I want us to build a robot scrubber-dryer for hard floors: it wets, scrubs and dries in one pass, with nobody walking behind it. The buyers are cleaning contractors who own their machines, run them in malls, hospitals and warehouses, and pay for every repair. Their cleaners must be able to take off the brushes and the drying gear without tools, and push a dead machine out of the way. People will lean on it and put a foot on whatever sticks out. Price it in the middle of the market. Plan on 1,000 a year.

It's a 50 cm class machine: 500 mm scrubbed, and litter swept from at least 700 mm, with room to keep a litre of it. I want 1,500 m² an hour before turns, and two hours on a charge in normal cleaning, on 24 V. It should carry at least 40 litres of clean water and hold 25 litres of dirty. It has to pass a 900 mm clear doorway and stay under 950 mm long, 1,250 mm high with everything shut, and 150 kg dry. Access ramps of 1 in 12 must be no problem with full tanks. It charges and refills by itself at a dock, which we'll design around the robot. It works among the public, so it needs a stop button that cuts everything that moves, it mustn't run into people or off a stair, and it has to pass IEC 63327.

We have sheet metal, welding, machining and final assembly in house. Outside we can call on moulders for plastics and rubber, foundries, forges, extruders, tube benders, spring makers, platers, painters and board assemblers, plus the usual catalogue suppliers.

# The design

**What the numbers ask for**

At 500 mm wide, 1,500 m²/h needs 0.83 m/s; I take 1.0 m/s, which gives 1,800. With 128 kg dry, 44 litres clean and at most 30 dirty, the robot weighs about 202 kg. On a 1 in 12 ramp that pulls back with 165 N, and rolling drag at 2 % adds 40 N. For a foot or a leaning person I take 500 N.

**Seventy litres above a low machine**

The tanks stand upright above the electronics, one behind the other. Side by side, each would sit about 110 mm off centre, and 40 litres on one side would tilt the balance by 43 N m. Fore and aft, the weight moves from the castor toward the drive wheels as the water is used.

Both are rotationally moulded HDPE, which suits large hollow shapes at 1,000 a year. The blower can pull 18 kPa, so a relief valve opens at 10 kPa. Even that puts about 2,100 N on a broad face (0.44 × 0.48 m), so two hollow posts tie the faces together.

The pump can deliver 1.5 L/min, which would empty the clean tank in half an hour. A second pump therefore returns filtered waste water to it.

**Rollers, not discs**

Two discs covering 500 mm need a deck about 260 mm deep, and they leave litter behind. Two 80 mm rollers at 84 mm centres take 164 mm and throw litter into a drawer behind them. Side brushes feed them from 800 mm.

The deck hangs on four parallel links. A self-locking actuator presses it down through two springs, 12 N/mm together, so a 5 mm rise in the floor adds only 60 N. Pressed rigidly, the same rise would lift the machine. In daily work the springs are pressed only 3 mm, so a deeper dip is left to the bristles.

In daily work the floor carries about 200 N, and on stubborn dirt 450 N. At a friction of 0.3 that is 225 × 0.3 × 0.04 = 2.7 N m per roller. Each 1.5 N m motor gives 2.85 N m through a 2:1 toothed belt, so the margin is thin. The housing and links are laser-cut stainless, because they live in detergent.

**A squeegee that moves along its own arc**

A blade fixed to the chassis would sit 212 mm behind the drive axle and slide off the wet track in every turn. Mine trails from a king pin 36 mm behind the deck's centre. The beam is curved about that pin at 422 mm radius, so when it swings ±30° it moves along itself and keeps its distance from wheels and skirts.

The beam is gravity die-cast A356: a curved channel with bosses and a hose spigot, in one piece. It rocks ±3° to follow the floor, and two small wheels set how far the lips bend. It is held in slots open to the rear, so a snag pulls it out instead of breaking it.

A foot on the raised beam would bend the king pin, so a hanger on the arm comes to rest on a rail under the lift lever. The arm then sees about 500 N × 0.203 m = 102 N m. Its weakest section lies just ahead of the rail, where two tapped holes leave 30 × 8 mm: about 90 N m on 320 mm³ is 280 MPa, so it is S355.

**Two driven wheels and one castor**

One steered drive wheel in the nose would need all 20.5 N m by itself, plus a steering motor, on the end that gets lighter as water is used. Two rear wheels share it: 205 N × 0.1 m / 2 = 10.3 N m each, against 19 N m rated. Spring brakes hold 2 × 30 = 60 N m per wheel.

Each wheel runs on its own shaft in two 6204 bearings. The tyre's mid-plane lies only 11 mm outside the outer bearing's centre, so the reducer carries hardly any wheel load. With a single castor, a push on a front corner could tip the robot; two rollers 8 mm above the floor catch it.

**Frame and skin at 1,000 a year**

The chassis is 5 mm laser-cut steel with bent tabs and welded webs. It needs no tooling, and holes can move late. Bolted 3 mm side frames carry the tanks.

The covers are injection-moulded ABS, and the parts near the floor PC-ABS. Thermoforming has cheaper tools, but every screw boss would have to be bonded on. Moulding asks for draft and an even wall, and sets the directions in which the covers part.

**Power, eyes and stopping**

A 24 V, 1,536 Wh battery feeds the logic directly and everything that moves through a contactor. The stop button drops the contactor: motors stop, brakes close, valves shut. Each brake has a hand release for pushing, with a switch that blocks the drive while it is latched.

A planar lidar, two depth cameras, ultrasonic sensors and a contact edge watch for people. The lower camera looks down 35° to find a stair in time; two cliff sensors in the nose back it up, at up to 0.5 m/s. Batteries, motors, drivers, actuators, blower and sensors are bought.

Looms are tied to bars above the bay floor and pass through grommets, with slack loops to the deck. Power and contactor have their own steel roofs, and a moulded cover shields computer and boards.

**Building it and keeping it running**

The welded chassis takes castor, dock contacts, squeegee arm, deck and drives first, then electronics and battery. Skirts and bumper follow. The upper frame is built with its tanks on the bench and lowered on, then come covers, brushes and squeegee.

On site, the side skirts pull off magnets, two thumb screws free each roller's idle end, side brushes snap off, and two knobs release the squeegee's beam, once the winged clip on its suction hose is opened by hand. The battery is slower: a door, the roller driver, a post and a gate come off first.

**Check against the brief**

- Scrubbed width 500 mm and swept width 800 mm: met.
- Litter: met, about 1.3 litres (505 × 46 × 58 mm).
- Coverage: met, 1,800 m²/h before turns.
- Drying in one pass: the wiping blade spans about 730 mm behind the 500 mm track; how much water they pick up is to be tested.
- Two hours: 1,536 / 700 = 2.2 h in normal cleaning, to be tested. At full deck pressure it is only 1.5 h.
- Water: met by volume, about 44 litres clean, and 28 dirty before the float shuts. Whether recycling keeps pace is to be tested.
- Doorway: met at 800 mm when driven straight. A fully swung squeegee reaches 455 mm from the centreline, so the robot must not turn in a door.
- Length: met, 840 mm, or about 865 with the squeegee raised. Height: met, 1,110 mm with the lid shut. Mass: met by estimate, 128 kg.
- Ramp: met for torque. Tipping is estimated to begin at 11° with full tanks, against 4.8°; to be tested. At a ramp's foot the anti-tip rollers touch first and lift the castor by a millimetre or two; also to be tested.
- Tool-free removal: met for the brushes and the squeegee. The suction hose has a winged clip at each end, since a plain worm-drive clip would take a screwdriver. Thumb screws hold the rubber blades. Their heads are only 3.5 mm high and pass the tyres by 9 mm; the usual 9.5 mm heads would leave 3 mm, and touch when the beam rocks.
- Pushing a dead machine and leaning on the handle: to be tested.
- Foot on the bumper, a skirt or a side brush, or a lean against the side: not shown. The strength of their mounts and the push that tips the robot have to be worked out.
- Foot on the squeegee: missed. At the middle of a centred beam the steel holds. The actuator sees 500 × 422 / 200 = 1,055 N plus the squeegee's own weight, too much for a 1,000 N one, so it is geared down to 6 mm/s and rated 1,500 N, which leaves 445 N for that weight. At the beam's end, 326 mm out, the rocking stops would take about 8 kN and bend, and the twist of 500 × 0.326 = 163 N m would put about 400 MPa into the 16 mm king pin, which is S235. It needs rocking stops much farther apart, and an arm, king pin and lever that bear the twist. The stops' spacing and the sizes of these three have to be worked out.
- Dock: the contacts face rearward, and the dock must reach in over the squeegee. Charging and filling are to be tested.
- Stop button: met by the circuit while its one contactor opens, to be proved on each machine. A welded contact would leave the motors powered, so a second contactor in series, with both monitored, must be added before release.
- People: to be tested. Stairs: to be tested going forward, missed sideways and in reverse, where no cliff sensor looks and the robot relies on its map. Cliff sensors must be added at the rear and on both sides, with reversing and turning slowed to what they can stop in time; places and speeds have to be worked out and tested. These sensors, the second contactor and the squeegee's stronger stops, arm, king pin and lever are not in the model that follows yet, and its release waits for all of them.
- IEC 63327: to be tested. Price: not costed; the cover tools are the large fixed sum. Parts, labour and tools must be added up and set against mid-market machines before release.

design.py (build123d, millimetres) builds the pieces and their assembly, and ends with product, the parts list, where each made piece names the folder of its shop programs. Its other words: bodies: what moves as one, the first standing still; joins: how the copies of a body hold; joints: a tree, each at 0 in the pose drawn; stops: copies that meet at the end of a range; loops: pins that close a linkage; couples: gears, screws, belts and cables; rolls: how it runs on the floor; springs: their two ends; cables: drawn only; order: each copy with the way it comes from, and how far; show: about six seconds of the product at work; along: threaded on before the wire is fixed; carries: the load of its use; yearly: how many are made in a year; spec: the ratings, loads, sizes and flows of such a product; drives: what moves each axis; harnesses: wires and cables with their ends, holds and runs, cut to length. Part 1 of 6:

FILE: design.py
"""Autonomous floor scrubber-dryer, 50 cm class: two drive wheels and a castor, a lifting roller deck, two side brushes and a trailing squeegee."""

import math
from collections import defaultdict
from dataclasses import dataclass, field
from functools import cache

from build123d import *

# The front is -y and the robot's left is +x. Covers and frame pieces have the robot's origin, on the floor; units have their own.

SIDES = (1, -1)
X, Y, Z = Vector(1, 0, 0), Vector(0, 1, 0), Vector(0, 0, 1)
FOOT = (Align.CENTER, Align.CENTER, Align.MIN)
CLEAR = {3: 3.4, 4: 4.5, 5: 5.5, 6: 6.6, 8: 9}  # ISO 273 clearance holes
COVER_HOLE = 5.3  # for M4, with room for a moulding's scatter
TAPPING_D, TAPPING_PILOT = 4.2, 3.3

# ---- Skin
WALL, SHELL_WALL, SEAM = 3, 3.8, 1.6
BODY_ROWS = [  # z, half width, front y, rear y, fullness of the front and of the rear
    (248, 311, -358, 302, 9.3, 4.0),
    (500, 302, -330, 294, 6.3, 3.6),
    (750, 274, -300, 280, 4.3, 4.3),
    (1000, 228, -263, 258, 3.3, 5.4),
]
BODY_Z, WIDEST_Y, OVAL = 248, 56, 0.22
CROWN_Z, CROWN_Y = 1096, -39
CROWN_ACROSS, CROWN_AHEAD, CROWN_BEHIND = 5000, 2200, 1350  # twice the top's radii
SHOULDER_DROP, SHOULDER_IN = 42, 0.18
SWELL, SWELL_BELOW, SWELL_WIDTH = 3.5, 85, 40  # the soft ridge under the hood
SCOOP_Z, SMILE_Z, BROW_Z = 732, 851, 958
SCOOP_DEPTH, BROW_DEPTH, BROW_HEIGHT, SMILE_BOW = 42, 12, 40, 160
SCOOP_HALF, SCOOP_TAPER, SCOOP_BLEND = 132, 0.13, 44
HOOD_Z, HOOD_Y, HOOD_RISE, HOOD_BOW = 709, -305, 0.335, 1000  # the hood's lower edge
SEAM_Y, SEAM_Z, SEAM_BOW = -163, 290, 1930  # the long seam up each side
REAR_SEAM = [(73, 200), (81, 333), (104, 401), (143, 470), (159, 510), (178, 600), (193, 750), (203, 1000)]
DOOR_Z = 509
LID_HALF, LID_FRONT, LID_REAR, LID_FRONT_R, LID_REAR_R, LID_GAP = 176, -184, 197, 105, 25, 2
LID_TAIL_GAP, LID_RIB_Z = 5, 1060  # the lid's tail swings out over the rear hood
HOOD_PULL, REAR_HOOD_PULL, FRAME_LEAN = 28, 5, 8  # degrees above the horizontal
POD_Z, POD_X, POD_SIDE_Y = 546, 127, (-224, -46)
POD_L, POD_W, POD_H, POD_STEM, POD_HOLE = 54, 27, 9, 12, 12.5
WINDOW_W, WINDOW_H, WINDOW_T = 58, 26, 2
UPPER_EYE, LOWER_EYE, LOWER_EYE_TILT = (0, -254, 992), (0, -255, 933), 35
CAMERA_L, CAMERA_GAP, LENSES, LENS_HOLE = 22, 0.5, (-18, 0, 18), 14
DIMPLE_Y, GRIP_Y, GRIP_L, GRIP_W = -209, -114, 84, 30
GRIP_DEPTH, GRIP_LIP, GRIP_WALL = 24, 16, 1.6  # the fingers hook under the front edge of the lid's recess
SCREEN_Y, SCREEN_W, SCREEN_H, SCREEN_TILT = 132, 180, 104, 14

# ---- Bumper and skirts
BASE_ROW = (340, -389, 328, 10.5, 3.8)  # half width, front y, rear y, fullness of the front and of the rear
BASE_PROFILE = [(0, 0, 20, 20), (11, 4, 205, 216), (13, 7, 212, 225), (20, 15, 219, 233), (26, 22, 221, 235), (36, 31, 222, 244), (80, 80, 222, 244)]  # set in at the front and the sides, z at the front and the sides
BUMPER_Z, SKIRT_Z, REAR_SKIRT_Z, BASE_FLANGE = 54, 26, 128, 72
BUMPER_END_Y, TONGUE_Y, TONGUE_Z, SKIRT_END_Y, NOTCH_Y = -220, -188, 206, 225, 62
SKIRT_SLOT, SKIRT_SLOT_SIZE = (304, -91), (8, 76, 2)  # in the skirt's top, along the door's foot
LIGHT_Z, LIGHT_H, LIGHT_END_Y, TAIL_HOLE = 189, 19, -262, 12


def sin(degrees):
    return math.sin(math.radians(degrees))


def cos(degrees):
    return math.cos(math.radians(degrees))


def tan(degrees):
    return math.tan(math.radians(degrees))


# ---- Chassis
PLATE_Z, PLATE_HALF, PLATE_T, LIGHT_T, FOAM_T = 244, 296, 5, 2, 4
FLOOR_Z = PLATE_Z + PLATE_T
WEB_X, NOSE_Z, WING_X = 88, 128, 190
NOSE_TOP = NOSE_Z + PLATE_T
TAB_X, FRONT_TAB_Y, FRONT_TAB_Z, REAR_TAB_Y, REAR_TAB_Z = 110, -328, 286, 284, 280
PILLAR_H = 60
CASTOR_Y, CASTOR_D, CASTOR_TRAIL = -260, 100, 38
TIP_X, TIP_Y, TIP_GAP = 93, -337, 8  # two rollers beside the castor, just clear of the floor, catch a push on a front corner
LIDAR_Y = -312

# ---- Side brushes
BRUSH_X, BRUSH_Y, BRUSH_D, BRUSH_TILT = 265, -283, 270, 5

# ---- Drives
AXLE_Y, AXLE_D, WHEEL_D, WHEEL_W, TRACK = 175, 20, 200, 50, 480
DRIVE_X, DRIVE_T, DRIVE_PCD = 182, 8, 70
HOUSING_L, INNER_BEARING, OUTER_BEARING, HUB_FROM, HUB_TO = 64, 4, 40, 66, 96  # along the axle, from the reducer's face

# ---- Roller deck
DECK_Y, ROLLER_OFF, ROLLER_D, ROLLER_L, CORE_D = -71, 42, 80, 500, 44
DECK_LIFT, DECK_DOWN, DECK_PRESS, DECK_FLOAT = 60, 27, 3, 29
DECK_HALF, DECK_X, DECK_TOP, DECK_T, END_T = 87, 260, 93, 2, 4
MOTOR_Z, MOTOR_D, MOTOR_SHAFT_D, BELT_PITCH, BELT_W, SMALL_TEETH, LARGE_TEETH = 138.3, 80, 10, 5, 15, 14, 28
LINK_X, LINK_T, LINK_GAP = 103, 6, 44
FRAME_PIN, DECK_PIN = (-246, 154), (-140, 124)  # y and z of the lower link's ends
TROUGH_FRONT, TROUGH_REAR, TROUGH_Z = 11, 68, 12  # the hopper's trough ends ahead of the tyres
HOPPER_X, HOPPER_L, HOPPER_W, HOPPER_H, HOPPER_WALL, HOPPER_DRAFT = 5, 510, 51, 76, 2, 1
SADDLE_Y, SADDLE_Z, SADDLE_PIN_Z, SPRING_OFF, PAD_T = -107, 153, 168, 25.5, 8
DECK_TOWER_Z, TOWER_PIN_Z, TOWER_GAP, CHANNEL = 438, 414, 44, (30, 25, 3)
DECK_ACTUATOR, SQUEEGEE_ACTUATOR = 205, 155  # pin to pin, drawn in
SPRAY_Y, SPRAY_BAR, SPRAY_FEED_X = -146, 15, 70

# ---- Squeegee
KING_Y, BEAM_R, BEAM_W, BEAM_HALF_ANGLE, BEAM_TOP = -35, 422, 30, 50.5, 48
BLADE_T, BLADE_H, BLADE_FLARE, BAND_T = 3, 43, 18, 1.5
GUIDE_D, GUIDE_W, GUIDE_ANGLE = 46, 24.6, 49
LEVER_Z, LEVER_PIVOT_Z, LEVER_PIN_Y, LEVER_LIFT, SWING = 206, 220, 165, 7, 30
ARM_Z, ARM_T, ARM_W, ARM_BEND, ARM_DROP_Y, KNOB_ANGLE = 184, 8, 40, 18, 276, 7
ROCK, ROCK_Z, SUPPORT_D, LIP_SET = 3, 68.5, 40, 3  # the beam rocks to either side; its wheels let the blades' lips bend over by LIP_SET
STOP_R, STOP_D, STOP_SPIGOT, BUFFER_D, BUFFER_L, LEVER_FLOAT = 200, 16, 12, 22, 42, 12
RAIL_R, RAIL_W, HANGER_D, HANGER_HEAD, HANGER_GAP = 222, 28, 16, 32, 2.5
HANGER_R = RAIL_R + HANGER_D / 2 + 1.5

# ---- Upper frame and tanks
FRAME_X, FRAME_KNEE_Z, FRAME_T = 279, 430, 3
SHELF_Z, SHELF_FRONT, SHELF_REAR, TOP_Z, TOP_FRONT, TOP_REAR = 484, -262, 262, 975, -216, 210
YOKE_Y, YOKE_Z = -275, 645
TANK_HALF, NECK_D, NECK_H, TANK_GAP, HATCH_W, HATCH_SPAN, PANE_T = 254, 114, 24, 8, 128, 106, 6
CLEAN_TANK, WASTE_TANK = (-243, -172, -66, 33, 33), (45, 45, 133, 240, 222)  # y of the front at foot and top, of the parting, of the back at foot and top
TANK_WALLS, NECK_SIZES = {CLEAN_TANK: 5, WASTE_TANK: 6}, {CLEAN_TANK: (NECK_D, 0), WASTE_TANK: (HATCH_W, HATCH_SPAN)}  # a neck's width, and the span between its round ends
PIPE_D, PIPE_Y, AIR_X, SUCTION_X, DRAIN_X, PIPE_OUT_Z = 38, 178, 110, -66, -136, 385
BATTERY_SIZE, BATTERY_Y, BATTERY_PAD = (330, 144, 190), 0, (280, 40, 3)
CAP_SKIRT, CAP_STRETCH, NECK_RIM, PORT_D, TANK_POST_D, TANK_POST_Z = 15, 2.4, 10, 20, 36, (640, 785)
GASKET, NECK_GASKET, HATCH_GASKET = (90, PIPE_D - 2, FOAM_T), *((d + 24, d - 1, 12) for d in (NECK_D, HATCH_W))  # outside, bore and free thickness

# ---- Handle
HANDLE_BEND, HANDLE_TIP, HANDLE_WALL = 75, 20, 2
HANDLE_D, HANDLE_Y, HANDLE_HALF, HANDLE_R, STEM_X = 25, 290, 144, 50, 164
HANDLE_GRIP_D = 27
FINGER_ROOM = 38  # between the grip and the hollow in the rear hood


# ======== Features that many pieces share


def seat(point, normal=Z, along=None):
    """A place with its z along normal, and its x as near to along as can be."""
    normal = Vector(normal).normalized()
    along = Vector(along) if along is not None else Y if abs(normal.X) > 0.7 else X
    return Plane(Vector(point), along - normal * along.dot(normal), normal).location


def way(place, direction=Z):
    return (place * Pos(direction)).position - place.position


def spot(place, x=0, y=0, z=0):
    return (place * Pos(x, y, z)).position


def outline(corners):
    """A flat face through corners (u, v) or (u, v, radius)."""
    points = [Vector(*c[:2]) for c in corners]
    if sum(a.cross(b).Z for a, b in zip(points, points[1:] + points[:1])) < 0:
        points = points[::-1]
    face = Face(Wire.make_polygon(points))
    for u, v, radius in (c for c in corners if len(c) > 2):
        face = face.fillet_2d(radius, [face.vertices().sort_by_distance((u, v, 0))[0]])
    return face


def both_sides(half):
    """The corners of an outline that is symmetric about u = 0."""
    return [*half, *((-c[0], *c[1:]) for c in half[::-1] if c[0])]


def oblong(width, height, radius, u=0, v=0):
    return outline([(u + a * width / 2, v + b * height / 2, radius) for a, b in ((-1, -1), (1, -1), (1, 1), (-1, 1))])


def across(face, x0=-500, x1=500):
    """The prism of a face drawn in (y, z), from x0 to x1."""
    return Solid.extrude(Plane.YZ.offset(x0) * face, (x1 - x0, 0, 0))


def slab(x0, x1, y0, y1, z0, z1):
    return Solid.make_box(abs(x1 - x0), abs(y1 - y0), abs(z1 - z0), Plane((min(x0, x1), min(y0, y1), min(z0, z1))))


def peg(place, d, z0, z1, draft=0):
    """A cylinder on a place's axis from z0 to z1, d across at z0, which widens by draft degrees."""
    start = Plane(spot(place, z=z0), way(place, X), way(place) * (z1 - z0))
    length = abs(z1 - z0)
    return Solid.make_cone(d / 2, d / 2 + length * tan(draft), length, start) if draft else Solid.make_cylinder(d / 2, length, start)


def flared(place, width, height, radius, z0, z1, draft):
    """A rounded block on a place, width x height at z0, which widens toward z1 by draft degrees."""
    grow = abs(z1 - z0) * tan(draft)
    return Solid.make_loft([place * Pos(0, 0, z) * oblong(width + 2 * g, height + 2 * g, radius + g).outer_wire() for z, g in ((z0, 0), (z1, grow))], True)


def drill(places, d, depth=12, above=1):
    """Holes in the piece being built, from each screw's seat inward."""
    add([peg(place, d, above, -depth) for place in places], mode=Mode.SUBTRACT)


def drill_all(holes):
    """Holes (seat, diameter, depth) in the piece being built."""
    for place, d, depth in holes:
        drill([place], d, depth)


def turned(profile, arc=360):
    """The solid of a profile (radius, z) revolved about z, from +x on."""
    return Solid.revolve(Plane.XZ * outline(profile), arc, Axis.Z)


def stepped(*steps, bore=0):
    """The solid of steps (diameter, from z, to z) about z."""
    corners = [(d / 2, z) for d, z0, z1 in steps for z in (z0, z1)]
    return turned([(bore / 2, corners[0][1]), *corners, (bore / 2, corners[-1][1])])


def obround(profile, span):
    """The solid of a profile (radius, z) led round two upright axes, span apart along x."""
    if not span:
        return turned(profile)
    ends = [Pos(s * span / 2, 0, 0) * Rot(0, 0, -90 * s) * turned(profile, 180) for s in SIDES]
    return across(outline(both_sides([corner for corner in profile if corner[0]])), -span / 2, span / 2).fuse(*ends).clean()


def setback(t, angle=90, radius=None):
    """How far a bend begins before the corner of its outer faces."""
    return ((radius or t) + t) * tan(abs(angle) / 2)


def edge(point, out, up):
    """The middle of a sheet's edge, on its underside: y leads out of the sheet and z through it."""
    return seat(point, up, Vector(out).cross(Vector(up)))


def past_bend(start, t, angle, radius=None):
    """The edge at the far end of a bend; a positive angle folds up."""
    centre = (radius or t) + t if angle > 0 else -(radius or t)
    return start * Pos(0, 0, centre) * Rot(angle, 0, 0) * Pos(0, 0, -centre)


def flange(start, width, t, angle, length=0, shape=None, radius=None, corner=0):
    """Adds a bend and the flat after it to the piece being built, and gives the flat's far edge."""
    centre = (radius or t) + t if angle > 0 else -(radius or t)
    section = Face(Wire.make_polygon([spot(start, u * width / 2, 0, z) for u, z in ((-1, 0), (1, 0), (1, t), (-1, t))]))
    end, tip = past_bend(start, t, angle, radius), (corner,) if corner else ()
    shape = shape or outline(both_sides([(width / 2, 0), (width / 2, length, *tip)]))
    add([Solid.revolve(section, abs(angle), Axis(spot(start, z=centre), way(start, X) * angle)), Solid.extrude(end * shape, way(end) * t)])
    return end * Pos(0, length, 0)


@dataclass
class Moulding:
    """A moulded piece: its outer body less its room. Bosses stand in the room; the cavity forms the front cuts, the core the back cuts, and a slide the side cuts."""

    outer: Solid
    room: Solid
    pull: Vector = field(default_factory=lambda: Z)
    front: list = field(default_factory=list)
    back: list = field(default_factory=list)
    bosses: list = field(default_factory=list)
    side: list = field(default_factory=list)


def shell(form):
    """Adds a moulding to the piece being built."""
    add(form.outer)
    for cut in form.back + form.front + form.side:
        add(cut, mode=Mode.SUBTRACT)
    add(form.room.cut(*form.bosses) if form.bosses else form.room, mode=Mode.SUBTRACT)


def boss(place, reach=50):
    """A boss for a tapping screw, cored down to the wall; the place lies on its end and looks toward the cover."""
    return peg(place, 8.4, 0, reach, 0.55) - peg(place, TAPPING_PILOT + 0.1, -1, reach + 1, -0.3)


def well(place):
    """The tube and the bore of a sunk screw; the place is the head's seat, a wall above the frame."""
    return peg(place, 13, -WALL, 70, 1), peg(place, 8.8, 0, 70, 0.7) + peg(place, COVER_HOLE, 1, -WALL - 1)


# ======== The skin


def ease(t):
    t = min(max(t, 0), 1)
    return t * t * (3 - 2 * t)


def soft_min(a, b, blend):
    return min(a, b) - max(blend - abs(a - b), 0) ** 2 / (4 * blend)


def root(function, low, high):
    for _ in range(40):
        middle = (low + high) / 2
        low, high = (middle, high) if function(middle) < 0 else (low, middle)
    return low


def body_row(z):
    """The body's sizes at a height, on the smooth curve through its rows."""
    shares = [math.prod((z - other[0]) / (row[0] - other[0]) for other in BODY_ROWS if other is not row) for row in BODY_ROWS]
    return [sum(share * row[k] for share, row in zip(shares, BODY_ROWS)) for k in range(1, 6)]


def plan(turn, half, front, rear, full_front, full_rear):
    """A point of a rounded plan, turn degrees from the front toward +x."""
    s, c = sin(turn), cos(turn)
    full, depth = (full_front, WIDEST_Y - front) if c > 0 else (full_rear, rear - WIDEST_Y)
    reach = (1 - OVAL) * (abs(s) ** full + abs(c) ** full) ** (-1 / full) + OVAL
    return half * reach * s, WIDEST_Y - depth * reach * c


def crown(x, y):
    return CROWN_Z - x * x / CROWN_ACROSS - (y - CROWN_Y) ** 2 / (CROWN_AHEAD if y < CROWN_Y else CROWN_BEHIND)


def hood_edge(x, y):
    return HOOD_Z + x * x / HOOD_BOW + HOOD_RISE * (y - HOOD_Y)


def scoop(x, z):
    """How deep the scoop under the cameras lies in the hood."""
    smile = SMILE_Z + min(x * x / SMILE_BOW, BROW_Z - SMILE_Z - 15)
    down = soft_min(BROW_Z - z, BROW_Z - smile, 8)
    facet = BROW_DEPTH * ease(down / BROW_HEIGHT) + (SCOOP_DEPTH - BROW_DEPTH) * -soft_min(-down, 0, 10) / (BROW_Z - SMILE_Z)
    ramp = -soft_min(SCOOP_Z - soft_min(z, smile, 8), 0, 20) / (smile - SCOOP_Z)
    return facet * ramp * ease((SCOOP_HALF - SCOOP_TAPER * (BROW_Z - z) - abs(x)) / SCOOP_BLEND)


def wall_point(turn, z):
    x, y = plan(turn, *body_row(z))
    ahead = ease((-60 - y) / 220)
    swell = SWELL * ahead * math.exp(-(((hood_edge(x, y) - SWELL_BELOW * ahead - z) / SWELL_WIDTH) ** 2))
    return Vector(x + swell * sin(turn), y - swell * cos(turn) + (scoop(x, z) if y < 0 else 0), z)


@cache
def shoulder(turn):
    """Where the wall ends, where wall and top would meet, and where the top begins."""
    z = root(lambda z: z - crown(*plan(turn, *body_row(z))), 950, 1120)
    corner = wall_point(turn, z)
    x, y = corner.X * (1 - SHOULDER_IN), CROWN_Y + (corner.Y - CROWN_Y) * (1 - SHOULDER_IN)
    return wall_point(turn, z - SHOULDER_DROP), corner, Vector(x, y, crown(x, y))


def head_point(turn, level):
    """A point of the head: level 0 to 1 up the wall, to 2 round the shoulder, to 3 in to the crown."""
    start, corner, end = shoulder(turn)
    if level <= 1:
        return wall_point(turn, HOOD_Z - 40 + (start.Z - HOOD_Z + 40) * level)
    if level <= 2:
        t = level - 1
        return start * (1 - t) ** 2 + corner * (2 * t * (1 - t)) + end * t * t
    x, y = end.X * (3 - level), CROWN_Y + (end.Y - CROWN_Y) * (3 - level)
    return Vector(x, y, crown(x, y))


def normal_of(surface, turn, level, step):
    return (surface(turn + 0.5, level) - surface(turn - 0.5, level)).cross(surface(turn, level + step) - surface(turn, level - step)).normalized()


def ring(points, turns):
    return Wire([Edge.make_spline(points, periodic=True, parameters=[*turns, turns[0] + 360])])


def lofted(surface, turns, levels, step, inset):
    """The solid inside a surface, set in by inset. Its first and last rings are level."""
    rows = [[surface(turn, level) - normal_of(surface, turn, level, step) * inset for turn in turns] for level in levels]
    for k in (0, -1):
        rows[k] = [Vector(p.X, p.Y, rows[k][0].Z) for p in rows[k]]
    return Solid.make_loft([ring(row, turns) for row in rows])


@cache
def body(inset=0, start=-180):
    low, high = BODY_Z - 50 - inset, 990 + inset
    return lofted(wall_point, list(range(start, start + 360, 4)), [low + (high - low) * k / 30 for k in range(31)], 2, inset)


@cache
def head(inset=0, front=True):
    turns = [*range(-180, -40, 5), *range(-40, -32, 4), *range(-32, 32, 2), *range(32, 40, 4), *range(40, 180, 5)] if front else list(range(0, 360, 5))
    count = 44 if front else 20
    levels = [k / count - (inset / 600 if k == 0 else 0) for k in range(count)] + [1 + k / 7 for k in range(7)] + [2, 2.08, 2.2, 2.35, 2.55, 2.75, 2.95]
    return lofted(head_point, turns, levels, 0.006, inset)


@cache
def top(inset=0):
    """All that lies under the crown, for the lid."""
    half, low = 240 + inset, 960 - inset
    sections = []
    for y in range(-260 - inset * 10, 281 + inset * 10, 30):
        arc = Edge.make_three_point_arc(*((x, y, crown(x, y) - inset) for x in (-half, 0, half)))
        sections.append(Wire([arc, *Wire.make_polygon([arc @ 1, (half, y, low), (-half, y, low), arc @ 0], close=False).edges()]))
    return Solid.make_loft(sections)


def on_wall(z, x=None, y=None, side=1, rear=False, along=None):
    """The place on the skin at a height and a given x (front or rear) or y (a side), looking out."""
    if y is not None:
        turn = side * root(lambda t: wall_point(t, z).Y - y, 10, 170)
    else:
        turn = root(lambda t: wall_point(180 - t if rear else t, z).X - x, -60, 60)
        turn = 180 - turn if rear else turn
    return seat(wall_point(turn, z), normal_of(wall_point, turn, z, 2), along)


def beyond_hood_edge(side):
    """All that lies above (1) or below (-1) the hood's lower edge, with half of the seam."""
    y, half = -460, 420
    rim, low = hood_edge(half, y) - side * SEAM / 2, hood_edge(0, y) - side * SEAM / 2
    bow = Edge.make_bezier((-half, y, rim), (0, y, 2 * low - rim), (half, y, rim))
    far = low + side * 900
    return Solid.extrude(Face(Wire([bow, *Wire.make_polygon([bow @ 1, (half, y, far), (-half, y, far), bow @ 0], close=False).edges()])), Vector(0, 1, HOOD_RISE) * 920)


def beyond_curve(curve, side):
    """All that lies behind (1) or ahead of (-1) a seam drawn in (y, z), with half of the seam."""
    a, b = curve @ 0, curve @ 1
    face = Face(Wire([curve, *Wire.make_polygon([b, (side * 600, b.Y), (side * 600, a.Y), a], close=False).edges()]))
    return across(Pos(-side * SEAM / 2, 0) * face)


def beyond_front_seam(side):
    low, high = 150 - SEAM_Z, 1150 - SEAM_Z
    return beyond_curve(Edge.make_bezier(*((SEAM_Y + a * b / SEAM_BOW, SEAM_Z + (a + b) / 2) for a, b in ((low, low), (low, high), (high, high)))), side)


def beyond_rear_seam(side):
    return beyond_curve(Edge.make_spline([Vector(y, z) for y, z in [(72, 150), *REAR_SEAM, (204, 1050)]]), side)


def base_point(turn, front_in, side_in, front_z, side_z):
    here = Vector(*plan(turn, *BASE_ROW))
    inward = Z.cross(Vector(*plan(turn + 0.5, *BASE_ROW)) - Vector(*plan(turn - 0.5, *BASE_ROW))).normalized()
    share = ease((here.Y + 340) / 170)
    inset = front_in + (side_in - front_in) * share
    if inset > 40:
        half, front, rear, *full = BASE_ROW
        here, inset = Vector(*plan(turn, half - inset, front + inset, rear - inset, *full)), 0
    return here + inward * inset + Z * (front_z + (side_z - front_z) * share)


def base_loft(profile, start=-180):
    turns = list(range(start, start + 360, 3))
    return Solid.make_loft([ring([base_point(turn, *row) for turn in turns], turns) for row in profile], True)


@cache
def base(inset=0, start=-180):
    """The body of bumper and skirts."""
    shifts = [(1, 1), (1, 0.1), (0.9, 0.5), (0.5, 0.9), (0.4, 1), (0.4, 1), (0, 1)]  # inward and downward, for an even wall
    rows = [(a + i * inset, b + i * inset, c - d * inset, e - d * inset) for (a, b, c, e), (i, d) in zip(BASE_PROFILE, shifts)]
    return base_loft([*rows, (110, 110, 250 - inset, 250 - inset)], start)


def base_wall(proud, z):
    """A row of the base's upright wall at a height, moved out by proud."""
    (_, _, z0, _), (front_in, side_in, front_z, side_z) = BASE_PROFILE[:2]
    return front_in * (z - z0) / (front_z - z0) - proud, side_in * (z - z0) / (side_z - z0) - proud, z, z


def base_opening(start=-180):
    return base_loft([(BASE_FLANGE + 2, BASE_FLANGE + 2, 200, 200), (BASE_FLANGE - 2, BASE_FLANGE - 2, 270, 270)], start)


# ======== Where the covers are held

HOOD_WAY = Vector(0, -cos(HOOD_PULL), sin(HOOD_PULL))
REAR_HOOD_WAY = Vector(0, cos(REAR_HOOD_PULL), sin(REAR_HOOD_PULL))
SIDE_WAY = Vector(cos(FRAME_LEAN), 0, sin(FRAME_LEAN))


def on_frame(y, z, proud=0, side=1):
    """A place on the outer face of a side frame's leaning part."""
    point = Vector(FRAME_X - (z - FRAME_KNEE_Z) * tan(FRAME_LEAN), y, z) + SIDE_WAY * proud
    return seat((side * point.X, point.Y, point.Z), (side * SIDE_WAY.X, 0, SIDE_WAY.Z))


WALL_SCREWS = [(23, 854), (-66, 684), (-121, 521), (181, 908), (146, 521)]
DOOR_SCREWS = [(-126, 493), (128, 493)]
SOCKET_HOLE, SOCKET_RIM, STUD_COLLAR, STUD_THREAD = 12, 1.5, 2.5, 10  # the front shell's foot snaps into two rubber sockets as the shell is pushed on
SHELL_SOCKETS = [seat((s * TAB_X, FRONT_TAB_Y, FRONT_TAB_Z), -Y) for s in SIDES]
SHELL_BOSSES = [socket * Pos(0, 0, SOCKET_RIM + STUD_COLLAR) for socket in SHELL_SOCKETS] + [seat((s * 90, YOKE_Y, YOKE_Z), -Y) for s in SIDES]
HOOD_TAB_X = 116
YOKE_TABS = [edge((s * HOOD_TAB_X, YOKE_Y, 722), Z, Y) for s in SIDES]
TOP_TABS = [edge((s * HOOD_TAB_X, TOP_FRONT, TOP_Z), -Y, Z) for s in SIDES]
HOOD_BOSSES = [past_bend(tab, 2, HOOD_PULL) * Pos(0, 16, 0) * Rot(180, 0, 0) for tab in YOKE_TABS] + [past_bend(tab, FRAME_T, 90 + HOOD_PULL) * Pos(0, 58, 0) * Rot(180, 0, 0) for tab in TOP_TABS]
HANDLE_TAB_X = 124
HANDLE_TABS = [edge((s * HANDLE_TAB_X, TOP_REAR, TOP_Z), Y, Z) for s in SIDES]
HANDLE_FACE = seat(spot(past_bend(edge((0, TOP_REAR, TOP_Z), Y, Z), FRAME_T, 90 + REAR_HOOD_PULL), y=13), REAR_HOOD_WAY)
REAR_HOOD_SCREWS = [HANDLE_FACE * Pos(s * 85, 0, WALL) for s in SIDES]
STEMS = [HANDLE_FACE * Pos(s * STEM_X, 0, 0) for s in SIDES]
BACK_TAB_Y, BACK_TAB_Z = 244, 876
REAR_SCREWS = [seat((s * x, y + WALL, z), Y) for x, y, z in ((TAB_X, REAR_TAB_Y, REAR_TAB_Z), (TAB_X, SHELF_REAR, SHELF_Z - 20), (25, BACK_TAB_Y, BACK_TAB_Z)) for s in SIDES]
FRONT_PODS = [on_wall(POD_Z, x=s * POD_X, along=X) for s in SIDES] + [on_wall(POD_Z, y=POD_SIDE_Y[0], side=s, along=Z) for s in SIDES]
SIDE_PODS = [on_wall(POD_Z, y=POD_SIDE_Y[1], side=s, along=Z) for s in SIDES]
REAR_PODS = [on_wall(POD_Z, x=s * 70, rear=True, along=X) for s in SIDES]
EYES = [seat(UPPER_EYE, -Y), seat(LOWER_EYE, (0, -cos(LOWER_EYE_TILT), -sin(LOWER_EYE_TILT)))]
EYE_HEIGHTS = [WINDOW_H, 18]
LENS_HOLES = [EYES[1] * Pos(x, 0, 0) for x in LENSES]  # the lower camera sees the floor from 0.3 m ahead, and so finds a stair in time; the two cliff sensors serve only up to 0.5 m/s, the speed near a mapped drop
STOP, STOP_HOLE = Pos(0, CROWN_Y, CROWN_Z - 12), 22.3  # IEC 60947-5-1 panel hole
SCREEN = seat((0, SCREEN_Y, crown(0, SCREEN_Y) - 6), (0, sin(SCREEN_TILT), cos(SCREEN_TILT)))
HINGE_X, HINGE_Y, HINGE_Z, LEAF_Z, LID_SWING = 136, 214, 1027, 17, 90  # the axis lies under the rear hood, so the open lid stands behind the hatch
HINGES = [Pos(s * HINGE_X, HINGE_Y, HINGE_Z) for s in SIDES]
LEAF_HOLES = [Pos(0, y, LEAF_Z) for y in (-50, -70)]
GRIP_POCKET, GRIP_SIZE = Pos(0, GRIP_Y - GRIP_LIP / 2, crown(0, GRIP_Y) - GRIP_DEPTH), (GRIP_L + 6, GRIP_W + GRIP_LIP + 6, 16)
GRIP_FLOOR = (GRIP_SIZE[0] + 2, GRIP_SIZE[1] + 2, GRIP_SIZE[2] + 1)
LID_RESTS = [Pos(s * 70, -152, 1064) for s in SIDES]
DOCK_X, DOCK_PITCH, DOCK_T, DOCK_TAB_W, DOCK_WINDOW = 52, 52, 6, 44, (90, 40, 10)
CONTACT_SHANK, CONTACT_PIN, PROBE_T = 15, Pos(0, 11, 0), 0.8
DOCK = seat((DOCK_X, REAR_TAB_Y + DOCK_T, 330), Y)  # the face of the charging contacts' block, which stands on the chassis behind a window in the rear cover
CONTACTS, DOCK_SCREWS = [DOCK * Pos(-s * DOCK_PITCH / 2, 0, 0) for s in SIDES], [Pos(s * 11, 58, 0) for s in SIDES]
FILL_PORT = on_wall(275, x=-15, rear=True)  # below and beside the contacts, so that its drips miss them
KEY_SWITCH = on_wall(400, x=0, rear=True)
HOSE_CLIP = on_wall(738, x=-163, rear=True, along=Z)
BUMPER_BOSSES = [Pos(s * x, y, NOSE_TOP + PILLAR_H + 3) for x, y in ((222, -328), (272, -238)) for s in SIDES]
SKIRT_PEGS, PEG_HOLE = [Pos(280, y, PLATE_Z) for y in (-100, 105)], 10.8
SKIRT_GATES = [(280, -4, PLATE_Z), (-280, -4, PLATE_Z), (0, 264, PLATE_Z)]
REAR_SKIRT_SCREWS = [(s * x, y) for x, y in ((60, 266), (180, 254)) for s in SIDES]


# ======== Covers


def lid_plan(grow):
    half = LID_HALF + grow
    return outline(both_sides([(half - 3, LID_FRONT - grow, LID_FRONT_R + grow), (half + 5, 70, 600 + grow), (half - 5, LID_REAR + grow * LID_TAIL_GAP / LID_GAP, LID_REAR_R + grow)]))


def lid_opening(grow=LID_GAP):
    return Solid.extrude(Pos(0, grow / 4, 1020) * lid_plan(grow), Z * 77)


def lower_pocket(wall=0):
    """The lower window's recess, grown by a wall. Its roof follows the mould's pull, and its sill falls away below the camera's view."""
    out = 12
    up, down = out * tan(LOWER_EYE_TILT + HOOD_PULL + 2.5), out * tan(25)
    rows = [(-wall, 0, 0, 0), (out - wall, 4, up, down)]
    return Solid.make_loft([EYES[1] * Pos(0, (a - b) / 2, z) * oblong(WINDOW_W + 1 + 1.8 * wall + g, EYE_HEIGHTS[1] + 1 + 1.2 * wall + a + b, 5 + wall / 2 + g / 2).outer_wire() for z, g, a, b in rows], True)


def hood_form():
    dimple, eye = seat((0, DIMPLE_Y, 1071), (0, -sin(22), cos(22))), EYES[0]
    pockets = [flared(eye, WINDOW_W + 1, WINDOW_H + 1, 5, 0, 16, HOOD_PULL + 3), lower_pocket()]
    backs = [flared(eye, WINDOW_W + 4, WINDOW_H + 4, 6.5, -WALL, 16, HOOD_PULL + 3), lower_pocket(WALL)]
    sight = Solid.make_loft([Pos(HOOD_WAY * out) * eye * oblong(WINDOW_W - 8 + g, WINDOW_H - 6 + g, 2 + g / 2).outer_wire() for out, g in ((-7, -1), (1, 0))], True)
    return Moulding(head(), head(WALL), HOOD_WAY, front=[*pockets, sight, peg(dimple, 22, 0, 14, 44)], back=[beyond_hood_edge(-1), beyond_front_seam(1), lid_opening()],
                    bosses=[*backs, peg(dimple, 24.5, -WALL, 12, 44), *(boss(place) for place in HOOD_BOSSES)])


def make_hood():
    with BuildPart() as hood:
        shell(hood_form())
        drill(LENS_HOLES, LENS_HOLE, WALL + 1)
    return hood.part


def hand_hollow(wall=0):
    """The room for the fingers round the handle's grip, grown by a wall"""
    r, half, corner = HANDLE_GRIP_D / 2 + FINGER_ROOM + wall, HANDLE_HALF + 4 + wall, 20 + wall
    return seat(HANDLE.position, X) * turned([(0, -half), (r, -half, corner), (r, half, corner), (0, half)])


def rear_hood_form():
    tubes, bores = zip(*map(well, REAR_HOOD_SCREWS))
    return Moulding(head(0, False), head(WALL, False), REAR_HOOD_WAY, front=[hand_hollow(), *bores, *(peg(stem, 21, 0, 70, 1) for stem in STEMS), beyond_hood_edge(-1)], back=[beyond_front_seam(-1), lid_opening()],
                    bosses=[hand_hollow(WALL), *tubes])


def make_rear_hood():
    with BuildPart() as hood:
        shell(rear_hood_form())
    return hood.part


def lid_form():
    length, width, radius = GRIP_SIZE
    grip = flared(GRIP_POCKET * Pos(0, GRIP_LIP / 2, GRIP_DEPTH), GRIP_L, GRIP_W, 14, -6, 4, 8)
    pocket = flared(GRIP_POCKET, *GRIP_SIZE, 0, GRIP_DEPTH + 4, 0.55) - flared(GRIP_POCKET, length - 2 * GRIP_WALL, width - 2 * GRIP_WALL, radius - GRIP_WALL, -1, GRIP_DEPTH + 5, -0.55)
    dents = [grip, peg(STOP, 42, 0, 16, 10), flared(SCREEN, SCREEN_W + 2, SCREEN_H + 2, 7, 0, 10, 20)]
    backs = [pocket, peg(STOP, 47, -WALL, 16, 10), flared(SCREEN, SCREEN_W + 6, SCREEN_H + 6, 9, -WALL, 10, 20)]
    opening = flared(SCREEN, SCREEN_W - 18, SCREEN_H - 18, 10, -WALL - 1, 1, 17)
    bosses = [boss(hinge * hole, 40) for hinge in HINGES for hole in LEAF_HOLES] + [boss(rest, 40) for rest in LID_RESTS]
    rest = LID_RESTS[0].position
    ribs = [flared(Pos(s * HINGE_X, 0, LID_RIB_Z), 1.3, 282, 0.5, 0, 34, 0.55) for s in SIDES]
    ribs += [flared(Pos(0, y, LID_RIB_Z + 6), 2 * half, 1.3, 0.5, 0, 32, 0.55) for y, half in ((CROWN_Y + 29, HINGE_X), (CROWN_Y - 29, HINGE_X), (rest.Y, rest.X - 3))]  # they bear a blow on the stop button
    return Moulding(top(), top(WALL), Z, front=[slab(-300, 300, -350, 350, 900, 1110) - lid_opening(0), *dents, opening], bosses=backs + bosses + ribs)


def make_lid():
    with BuildPart() as lid:
        shell(lid_form())
        drill([STOP], STOP_HOLE, 2 * WALL)
    return lid.part


def make_grip_floor():
    """It closes the lid's finger pocket from below, where the mould's core leaves"""
    with BuildPart() as floor:
        extrude(oblong(*GRIP_FLOOR), LIGHT_T)
    return floor.part


def below(z):
    return slab(-500, 500, -500, 500, z - 900, z)


def above(z):
    return slab(-500, 500, -500, 500, z, z + 900)


def front_shell_form():
    foot = across(outline([(-400, BODY_Z + 1), (0, BODY_Z - 3), (0, 100), (-400, 100)]))
    return Moulding(body(), body(SHELL_WALL), -Y, front=[beyond_hood_edge(1), foot], back=[beyond_front_seam(1)], bosses=[boss(place) for place in SHELL_BOSSES])


def make_front_shell():
    with BuildPart() as cover:
        shell(front_shell_form())
        drill(FRONT_PODS, POD_HOLE, 6)
    return cover.part


def side_wall_form():
    tubes, bores = zip(*(well(on_frame(y, z, WALL)) for y, z in WALL_SCREWS))
    return Moulding(body(), body(WALL), SIDE_WAY, front=[beyond_front_seam(-1), *bores], back=[slab(-500, 100, -500, 500, 0, 1200), beyond_hood_edge(1), beyond_rear_seam(1), below(DOOR_Z + SEAM / 2)], bosses=list(tubes))


@cache
def make_left_side_wall():
    with BuildPart() as cover:
        shell(side_wall_form())
        drill(SIDE_PODS[:1], POD_HOLE, 6)
    return cover.part


def make_right_side_wall():
    return mirror(make_left_side_wall(), Plane.YZ)


def side_door_form():
    tubes, bores = zip(*(well(on_frame(y, z, WALL)) for y, z in DOOR_SCREWS))
    return Moulding(body(), body(WALL), SIDE_WAY, front=[beyond_front_seam(-1), above(DOOR_Z - SEAM / 2), *bores], back=[slab(-500, 100, -500, 500, 0, 1200), beyond_rear_seam(1), below(BODY_Z - 1)], bosses=list(tubes))


@cache
def make_left_side_door():
    with BuildPart() as cover:
        shell(side_door_form())
    return cover.part


def make_right_side_door():
    return mirror(make_left_side_door(), Plane.YZ)


def rear_cover_form():
    tubes, bores = zip(*map(well, REAR_SCREWS))
    pipes = [peg(seat((x, 260, PIPE_OUT_Z), Y), PIPE_D + 10, 0, 60, 1) for x in (SUCTION_X, DRAIN_X)]
    vents = [flared(seat((90, 260, z), Y), 110, 4, 1.9, 0, 60, 1) for z in range(392, 441, 12)]
    dock, collar = flared(DOCK, *DOCK_WINDOW, -1, 20, 8), flared(DOCK, DOCK_WINDOW[0] + 5, DOCK_WINDOW[1] + 5, DOCK_WINDOW[2] + 2.5, 0.5, 20, 8)
    outlet, cup = [peg(OUTLET, DIFFUSER_D + 4, 0, 50, 1), peg(OUTLET, OUTLET_HOLE, 1, -WALL - 1)], peg(OUTLET, DIFFUSER_D + 9, -WALL, 50, 1)
    foot = across(outline([(0, BODY_Z - 3), (400, BODY_Z + 1), (400, 100), (0, 100)]))
    return Moulding(body(0, 0), body(WALL, 0), Y, front=[foot, *bores, *pipes, *vents, dock, *outlet], back=[beyond_rear_seam(-1), beyond_hood_edge(1)], bosses=[*tubes, collar, cup])


def make_rear_cover():
    with BuildPart() as cover:
        shell(rear_cover_form())
        drill([*REAR_PODS, FILL_PORT], POD_HOLE, 6)
        drill([HOSE_CLIP], CLEAR[4], 6)
        drill([KEY_SWITCH], STOP_HOLE, 6)
    return cover.part


def beyond_bumper_end(side):
    """All that lies behind (1) or ahead of (-1) the stepped gap between bumper and skirts."""
    corners = [(BUMPER_END_Y - 2, 0), (BUMPER_END_Y + 2, TONGUE_Z), (TONGUE_Y, TONGUE_Z + 4), (TONGUE_Y + 2, 300), (side * 600, 300), (side * 600, 0)]
    return across(Pos(-side * 2, side * 2) * outline(corners))


def light_band(grow=0, draft=0):
    """The light strip seen from the side, as a prism across the robot."""
    half = LIGHT_H / 2 + grow
    return across(outline([(-420, LIGHT_Z - half - draft), (LIGHT_END_Y + grow, LIGHT_Z - half, half - 1), (LIGHT_END_Y + grow, LIGHT_Z + half, half - 1), (-420, LIGHT_Z + half + draft)]))


def light_bed():
    return base_loft([base_wall(-1, z) for z in (LIGHT_Z - 20, LIGHT_Z + 20)])


def on_bumper(x, z, proud):
    row = base_wall(proud, z)
    return seat(base_point(root(lambda turn: base_point(turn, *row).X - x, -40, 40), *row), Y)


WEEP_HOLES, WEEP_D = [Pos(s * 110, -319, BASE_PROFILE[-1][2]) for s in SIDES], 6.5  # they drain the lidar's slot
LIGHT_TAIL, EDGE_TAILS = on_bumper(130, LIGHT_Z, -1), [on_bumper(s * 40, BUMPER_Z + 11, 0) for s in SIDES]  # where their sockets pass the wall


def bumper_form():
    return Moulding(base(), base(WALL), Z, front=[base_opening(), peg(Pos(0, LIDAR_Y, 205), 62, 0, 60, 3)], back=[beyond_bumper_end(1), below(BUMPER_Z)], bosses=[boss(place, 45) for place in BUMPER_BOSSES],
                    side=[light_band(0.3, 1.5) - light_bed()])


def make_bumper():
    with BuildPart() as bumper:
        shell(bumper_form())
        drill([LIGHT_TAIL, *EDGE_TAILS], TAIL_HOLE, 4, 8)
        drill(WEEP_HOLES, WEEP_D, 2 * WALL)
    return bumper.part


def skirt_bosses(points):
    places = [Pos(x, y, PLATE_Z) for x, y in points]
    return [peg(place, 8.5, -14, 1, 1) for place in places], [peg(place, TAPPING_PILOT + 0.1, 1, -12, -0.5) for place in places]


def drive_relief():
    return flared(Pos(0, AXLE_Y, PLATE_Z), 526, 116, 12, -14, 10, 2)


SKIRT_EDGE = [(-260, BUMPER_Z), (-160, BUMPER_Z, 40), (-100, SKIRT_Z, 40)]


def side_skirt_form():
    """It comes off by hand, for rollers, hopper and filter: a pull at the hem parts its magnets from the stays, and it drops off its two pegs."""
    holes = [peg(SKIRT_PEGS[0], PEG_HOLE, -WALL - 1, 1, 1), flared(SKIRT_PEGS[1], PEG_HOLE, PEG_HOLE + 3, 5, -WALL - 1, 1, 1)]
    slot = flared(Pos(*SKIRT_SLOT, PLATE_Z) * Rot(0, 0, -3), *SKIRT_SLOT_SIZE, -16, 2, 1)
    hem = across(outline([*SKIRT_EDGE, (168, SKIRT_Z, 30), (178, REAR_SKIRT_Z, 15), (400, REAR_SKIRT_Z), (400, 0), (-260, 0)]))
    notch = across(outline([(NOTCH_Y - 3, 222), (NOTCH_Y + 3, 222), (NOTCH_Y + 5, 260), (NOTCH_Y - 5, 260)]), 306, 400)
    end = across(outline([(SKIRT_END_Y + 3, 0), (SKIRT_END_Y - 3, 300), (500, 300), (500, 0)]))
    return Moulding(base(), base(WALL), Z, front=[slab(-500, 100, -500, 500, 0, 400), beyond_bumper_end(-1), end, base_opening(), drive_relief(), notch, slot, *holes], back=[hem])


@cache
def make_left_skirt():
    with BuildPart() as skirt:
        shell(side_skirt_form())
    return skirt.part


def make_right_skirt():
    return mirror(make_left_skirt(), Plane.YZ)


def rear_skirt_form():
    bosses, pilots = skirt_bosses(REAR_SKIRT_SCREWS)
    end = across(outline([(SKIRT_END_Y + 5, 0), (SKIRT_END_Y - 1, 300), (-500, 300), (-500, 0)]))
    return Moulding(base(0, 0), base(WALL, 0), Z, front=[base_opening(0), drive_relief(), *pilots], back=[end, below(REAR_SKIRT_Z)], bosses=bosses)


def make_rear_skirt():
    with BuildPart() as skirt:
        shell(rear_skirt_form())
    return skirt.part


def make_light_strip():
    with BuildPart() as strip:
        add(base_loft([base_wall(2, z) for z in (LIGHT_Z - 15, LIGHT_Z + 15)]))
        add(light_band(), mode=Mode.INTERSECT)
        add(light_bed(), mode=Mode.SUBTRACT)
        add(peg(LIGHT_TAIL, 11, -1.5, 4))
        sockets("Light strip")
    return strip.part


def make_contact_edge():
    with BuildPart() as strip:
        add(base_loft([base_wall(proud, BUMPER_Z + up) for proud, up in ((9, -4), (13, 0), (13, 9), (10, 13), (5, 14), (4, 20))]))
        add(base_loft([base_wall(0, z) for z in (40, 100)]), mode=Mode.SUBTRACT)
        add(slab(-500, 500, BUMPER_END_Y - 3, 500, 0, 200), mode=Mode.SUBTRACT)
        add([peg(tail, 11, -2, 5) for tail in EDGE_TAILS])
        sockets("Contact edge")
    return strip.part


def side_strip_form():
    lower = [(BUMPER_END_Y + 2, BUMPER_Z - 3), *((y, z - 3, r) for y, z, r in SKIRT_EDGE[1:]), (108, SKIRT_Z - 3, 9)]
    band = across(outline(lower + [(y, z + 21, *r) for y, z, *r in lower[::-1]]), 200, 400)
    return Moulding(base_loft([base_wall(9, z) for z in (5, 110)]), base_loft([base_wall(0, z) for z in (0, 115)]), X, front=[slab(-400, 390, -450, 400, -10, 130) - band])


@cache
def make_left_edge_strip():
    with BuildPart() as strip:
        shell(side_strip_form())
    return strip.part


def make_right_edge_strip():
    return mirror(make_left_edge_strip(), Plane.YZ)


def pod_bezel_form():
    """The mound under an ultrasonic sensor: open toward the sensor, its floor on the cover."""
    rows = [(6.5, 0), (4, 2), (2.5, 5), (2, POD_H)]
    outer = Solid.make_loft([Pos(0, 0, z) * oblong(POD_L + 2 * g, POD_W + 2 * g, POD_W / 2 + g - 0.5).outer_wire() for g, z in rows], True)
    return Moulding(outer, peg(Pos(), POD_HOLE, -1, 2), Z, front=[flared(Pos(), POD_L + 0.2, POD_W + 0.2, POD_W / 2 - 0.4, 2, POD_H + 1, 1)])


def make_pod_bezel():
    with BuildPart() as bezel:
        shell(pod_bezel_form())
    return bezel.part


def window(height):
    with BuildPart() as pane:
        with BuildSketch():
            RectangleRounded(WINDOW_W, height, 4.5)
        extrude(amount=WINDOW_T if height == WINDOW_H else 1)
    return pane.part


def make_upper_window():
    return window(EYE_HEIGHTS[0])


def make_lower_window():
    return window(EYE_HEIGHTS[1])


# ======== Chassis and upper frame


def grid(dx, dy, z=0):
    return [Pos(a * dx / 2, b * dy / 2, z) for a in SIDES[:1 + bool(dx)] for b in SIDES[:1 + bool(dy)]]


def circle(pcd, count, z=0, start=0):
    return [Rot(0, 0, start + 360 * k / count) * Pos(pcd / 2, 0, z) for k in range(count)]


def each(places, pattern):
    return [place * one for place in places for one in pattern]


def flipped(places, depth):
    """The same axes, seen from the far side at that depth."""
    return [place * Pos(0, 0, -depth) * Rot(180, 0, 0) for place in places]


def on_floor(x, y, turn=0):
    return Pos(x, y, FLOOR_Z) * Rot(0, 0, turn)


HALF_TURN = [Pos(), Rot(0, 0, 180)]
AXLE_ENDS = each([Pos(0, AXLE_Y, 0)], HALF_TURN)
HUB = seat((DRIVE_X, 0, WHEEL_D / 2), X, Z)
DRIVE_BOLTS = each([Pos(229, 0, FLOOR_Z)], grid(26, 80))
CASTOR = Pos(0, CASTOR_Y, NOSE_Z)
CASTOR_HOLES = grid(60, 80)
WING_EDGES = [edge((s * WING_X, BRUSH_Y, NOSE_Z), X * s, Z) for s in SIDES]
BRUSH_OUT = (BRUSH_X - WING_X) * cos(BRUSH_TILT) + (NOSE_Z - 12) * sin(BRUSH_TILT)
BRUSH_SEATS = [past_bend(wing, PLATE_T, -BRUSH_TILT) * Pos(0, BRUSH_OUT, PLATE_T) for wing in WING_EDGES]

BRUSH_DROP = (BRUSH_SEATS[0].position.Z - BRUSH_D / 2 * sin(BRUSH_TILT)) / cos(BRUSH_TILT)
BRUSH_MOTOR_HOLES = grid(43, 30)
CARRIER_PILLARS = [(165, -330), (165, -225)]
LIDAR = Pos(0, LIDAR_Y, NOSE_TOP + PILLAR_H)
LIDAR_EARS = grid(96, 0)
CLIFF_SENSORS = [Pos(s * 122, -332, NOSE_TOP) for s in SIDES]
SLOT_PLAY = 0.4
TOWERS = each([on_floor(0, SADDLE_Y)], HALF_TURN) + [on_floor(0, LEVER_PIN_Y) * turn * Pos(-SLOT_PLAY, 0, 0) for turn in HALF_TURN]
TOWER_HOLES = each([Pos(44, 0, FRAME_T)], grid(0, 32))
STOP_POSTS = [Pos(spot(Pos(0, KING_Y, 0) * Rot(0, 0, -s * SWING), s * (ARM_W + BUFFER_D) / 2, STOP_R)) for s in SIDES]
FRAME_LEGS = (-140, 170)
FRAME_FEET = [Pos(s * (FRAME_X - 21), y + dy, FLOOR_Z + FRAME_T) for s in SIDES for y in FRAME_LEGS for dy in (-10, 10)]
SHELF_SCREWS = [(y, SHELF_Z - 21) for y in (-120, 15, 150)]
TOP_SCREWS = [(y, TOP_Z - 18) for y in (-70, 160)]
YOKE_SCREWS = [(-76, YOKE_Z - 2), (-60, YOKE_Z - 2)]
BATTERY = on_floor(0, BATTERY_Y)
STRAP_HOLES = grid(BATTERY_SIZE[0] + 34, 24, 4)
CAMERA_Y, CAMERA_KNEE_Z = TOP_FRONT - 2 * FRAME_T - 2, 977
CAMERA_KNEE = edge((0, CAMERA_Y, CAMERA_KNEE_Z), -Z, Y)
CAMERAS = [seat((0, CAMERA_Y, UPPER_EYE[2]), -Y), EYES[1] * Pos(0, 0, -WALL - CAMERA_GAP - CAMERA_L)]
CAMERA_HOLES = grid(45, 0)
CAMERA_SCREWS = [seat((s * 62, CAMERA_Y, TOP_Z + 38), -Y) for s in SIDES]
BLOWER = Pos(AIR_X, PIPE_Y, SHELF_Z - FRAME_T)
EXHAUST_X, EXHAUST_BORE, OUTLET_HOLE, DIFFUSER_D = 227, 32, 34, 56
BLOWER_EARS, BLOWER_EAR_T, SILENCER = circle(160, 3, 0, 30), 7.5, (EXHAUST_X - AIR_X, AXLE_Y - PIPE_Y)
EXHAUST = seat(spot(BLOWER, *SILENCER, -150), -Z)
OUTLET = seat((EXHAUST_X, 246, 287), Y)  # the blower's air leaves through the rear cover, clear of the wheels and the wet floor
OVERFLOW, OVERFLOW_D, OVERFLOW_Z, FILTER = (162, -150), 16, (PLATE_Z - 8, 942), (58, 110)
CLEAN_OUTLET, COCK_NECK, COCK_BORE, COCK_Z, COCK_TOP, SPOUT, FILTER_OFF, FILTER_STEM, FILTER_TOP = (197, -158), 22, 10, -26, 34, (-28, 0, -70), 39, 10, 24
COCK = Pos(*CLEAN_OUTLET, PLATE_Z)
FEED_FILTER, COCK_AXIS = COCK * Pos(FILTER_OFF, 0, 0), seat((0, 0, COCK_Z), Y)
CLEAN_PORTS = {CLEAN_OUTLET: "Tank fitting", (215, -112): "Tank elbow", (178, -112): "Tank elbow", (120, -172): "Level sensor", OVERFLOW: "Overflow pipe"}
WASTE_PORTS = {FILTER: "Filter seat", (175, 90): "Level probe"}
MOTOR_GROMMET, NOSE_GROMMET, LIDAR_GROMMET, SPRAY_GROMMET, TOP_GROMMET = (197, 96), (126, -184), (-35, -153), (SPRAY_FEED_X, SPRAY_Y + 2), (-92, -188)
GROMMETS = [*((s * x, y) for x, y in (MOTOR_GROMMET, NOSE_GROMMET) for s in SIDES), LIDAR_GROMMET, SPRAY_GROMMET]
BAR_L, BAR_W, BAR_Z, FRONT_BAR_Y, REAR_BAR_Y = 320, 20, FLOOR_Z + PILLAR_H, -183, 120  # the lacing bars that the looms are tied to
BAR_HOLES = [Pos(x, 0, FRAME_T) for x in (152, -152, -138, 138)]
BARS = [Pos(0, y, BAR_Z) for y in (FRONT_BAR_Y, REAR_BAR_Y)]
RISER = seat((-60, SHELF_FRONT, 600), -Y, Z)
TIE_POST = (187, 66)
PIPE_GUIDES = [seat((x, SHELF_REAR + FRAME_T, PIPE_OUT_Z), -Y) for x in (SUCTION_X, DRAIN_X)]
PIPE_BRACKET_SCREWS = [seat((x, SHELF_REAR + FRAME_T, SHELF_Z - 20), Y) for x in (SUCTION_X, DRAIN_X)]
SHELF_BOLTS = [on_frame(y, z, side=s) for y, z in SHELF_SCREWS for s in SIDES] + each([RISER], BAR_HOLES[1:3]) + PIPE_BRACKET_SCREWS
FLOOR_PILLARS = [on_floor(s * TIE_POST[0], TIE_POST[1]) for s in SIDES] + [Pos(0, 0, -PILLAR_H - FRAME_T) * hole for hole in each(BARS, BAR_HOLES[:2])]

# Units on the chassis plate: their places and hole patterns
FLOOR_UNITS = {
    "Computer": ([on_floor(0, -258)], grid(164, 70)),
    "Traction driver": ([on_floor(-232, 0)], grid(50, 140)),
    "Roller driver": ([on_floor(232, 0)], grid(50, 140)),
    "Contactor": ([on_floor(-105, 155)], grid(76, 0)),
    "Inertial unit": ([on_floor(-70, 215)], grid(44, 0)),
    "Pump": ([on_floor(170, -110), on_floor(145, 159)], grid(70, 50)),
    "Dosing valve": ([on_floor(82, -98)], grid(44, 0)),
    "Fill valve": ([on_floor(140, 218, 90)], grid(44, 0)),
}
BOARD_T, STANDOFF_H = 1.6, 10
BOARDS = {  # place, size
    "Power board": (on_floor(-152, -119), (180, 80)),
    "Control board": (on_floor(-170, -247), (150, 88)),
    "Sensor board": (on_floor(168, -245), (140, 76)),
}


def board_holes(name):
    length, width = BOARDS[name][1]
    middle = each([Pos(5, 0, 0)], grid(0, width - 10)) if name == "Power board" else []  # fuses and studs are pushed hard
    return grid(length - 10, width - 10) + middle


def skirt_nuts(side):
    return [on_floor(side * place.position.X, place.position.Y) for place in SKIRT_PEGS]


def behind_skirt(y, z, gap, side=1):
    """A point so far behind a side skirt's wall."""
    row = base_wall(-WALL - gap, z)
    return Vector(side * base_point(root(lambda turn: base_point(turn, *row).Y - y, 10, 170), *row).X, y, z)


def in_skirt(y, z, side):
    """A place on the glue on a side skirt's inner face, looking inward."""
    here, behind, over = (behind_skirt(y + dy, z + dz, 0.1, side) for dy, dz in ((0, 0), (1, 0), (0, 1)))
    return seat(here, (over - here).cross(behind - here) * side)


STAY_Y, STAY_TOP, STAY_LEDGE, STAY_FOOT, SKIRT_MAGNET = (-180, 88), 116, 85, 70, (10, 25, 8)
SKIRT_STAYS = [Pos(behind_skirt(y, STAY_LEDGE, 1, s).X, y, 0) * turn for s, turn in zip(SIDES, HALF_TURN) for y in STAY_Y]


def make_skirt_stay():
    """Its nose takes a knock on the skirt. The skirt's magnet stands on the ledge above the nose, and holds on the edge behind it."""
    with BuildPart() as stay:
        back, lean = 0.7 - SKIRT_MAGNET[2], base_wall(0, STAY_TOP)[1] - base_wall(0, STAY_LEDGE)[1]
        with BuildSketch(Plane.XZ):
            add(outline([(-114, PLATE_Z), (-80, PLATE_Z), (back - lean, STAY_TOP, 8), (back, STAY_LEDGE), (-2.5, STAY_LEDGE), (0, STAY_LEDGE - 1.5), (0, STAY_FOOT, 6), (-20, STAY_FOOT, 6)]))
        extrude(amount=PLATE_T / 2, both=True)
    return stay.part


def make_chassis_plate():
    with BuildPart() as plate:
        front, rear = FRONT_TAB_Y + setback(PLATE_T), REAR_TAB_Y - setback(PLATE_T)
        with BuildSketch(Plane.XY.offset(PLATE_Z)):
            add(outline(both_sides([(284, front + 2, 95), (PLATE_HALF, WIDEST_Y), (285, rear - 2, 108)])))
            with Locations(*((s * TAB_X, (front + rear) / 2) for s in SIDES)):  # the tabs bend clear of the edge
                Rectangle(30, rear - front)
            with Locations((DOCK_X, rear - 10)):
                Rectangle(DOCK_TAB_W, 20)
            with Locations(*GROMMETS):
                Circle(15, mode=Mode.SUBTRACT)
            with Locations((0, SADDLE_Y)):
                Circle(18, mode=Mode.SUBTRACT)
            add(oblong(46, 130, 6, 0, LEVER_PIN_Y - 40), mode=Mode.SUBTRACT)  # the squeegee's lever rises into it
        extrude(amount=PLATE_T)
        for s in SIDES:
            flange(edge((s * TAB_X, front, PLATE_Z), -Y, Z), 30, PLATE_T, 90, FRONT_TAB_Z - FLOOR_Z + 6, corner=6)
            flange(edge((s * TAB_X, rear, PLATE_Z), Y, Z), 30, PLATE_T, 90, REAR_TAB_Z - FLOOR_Z + 6, corner=6)
        flange(edge((DOCK_X, rear, PLATE_Z), Y, Z), DOCK_TAB_W, PLATE_T, 90, REAR_TAB_Z - FLOOR_Z + 6, corner=6)
        drill(SHELL_SOCKETS, SOCKET_HOLE, 6)
        drill([Pos(gate) for gate in SKIRT_GATES], 8, 1, 6)  # room for the skirts' gate marks
        drill(REAR_SCREWS[:2], 4)
        drill(each(AXLE_ENDS, DRIVE_BOLTS), CLEAR[8])
        drill(each(STOP_POSTS, [on_floor(0, 0)]), STOP_SPIGOT + 0.2)
        drill([COCK], COCK_NECK + 0.4, 1, PLATE_T + 1)
        drill([FEED_FILTER], FILTER_STEM + 0.4, 1, PLATE_T + 1)
        drill([on_floor(*OVERFLOW)], OVERFLOW_D + 2)
        drill([on_floor(*point) for point in REAR_SKIRT_SCREWS], CLEAR[4])
        drill(skirt_nuts(1) + skirt_nuts(-1), 6)
        drill(each(TOWERS, TOWER_HOLES) + FRAME_FEET + FLOOR_PILLARS + each([BATTERY], STRAP_HOLES) + each([DOCK], DOCK_SCREWS), 5)
        drill([hole for places, holes in FLOOR_UNITS.values() for hole in each(places, holes)] + SPLASH_EARS + each([CONTACTOR_ROOF], CONTACTOR_ROOF_HOLES), 4)
        drill([place * hole for name, (place, _) in BOARDS.items() for hole in board_holes(name)], 3)
    return plate.part


def make_web():
    with BuildPart() as web:
        with BuildSketch(Plane.YZ):
            add(outline([(-335, NOSE_TOP), (-206, NOSE_TOP), (-166, 180, 14), (10, 180, 15), (35, PLATE_Z), (-225, PLATE_Z), (-266, 212, 10), (-266, 165, 15), (-335, 150, 5)]))
            with Locations(FRAME_PIN, (FRAME_PIN[0], FRAME_PIN[1] + LINK_GAP)):
                Circle(6.1, mode=Mode.SUBTRACT)
            with Locations((KING_Y, LEVER_PIVOT_Z)):
                Circle(5, mode=Mode.SUBTRACT)
            with Locations((-130, 212)):
                SlotOverall(90, 26, mode=Mode.SUBTRACT)
        extrude(amount=PLATE_T)
    return web.part


def make_link_boss():
    with BuildPart() as part:
        add(stepped((12, -3, 0), (20, 0, LINK_X - WEB_X - PLATE_T), bore=6))
    return part.part
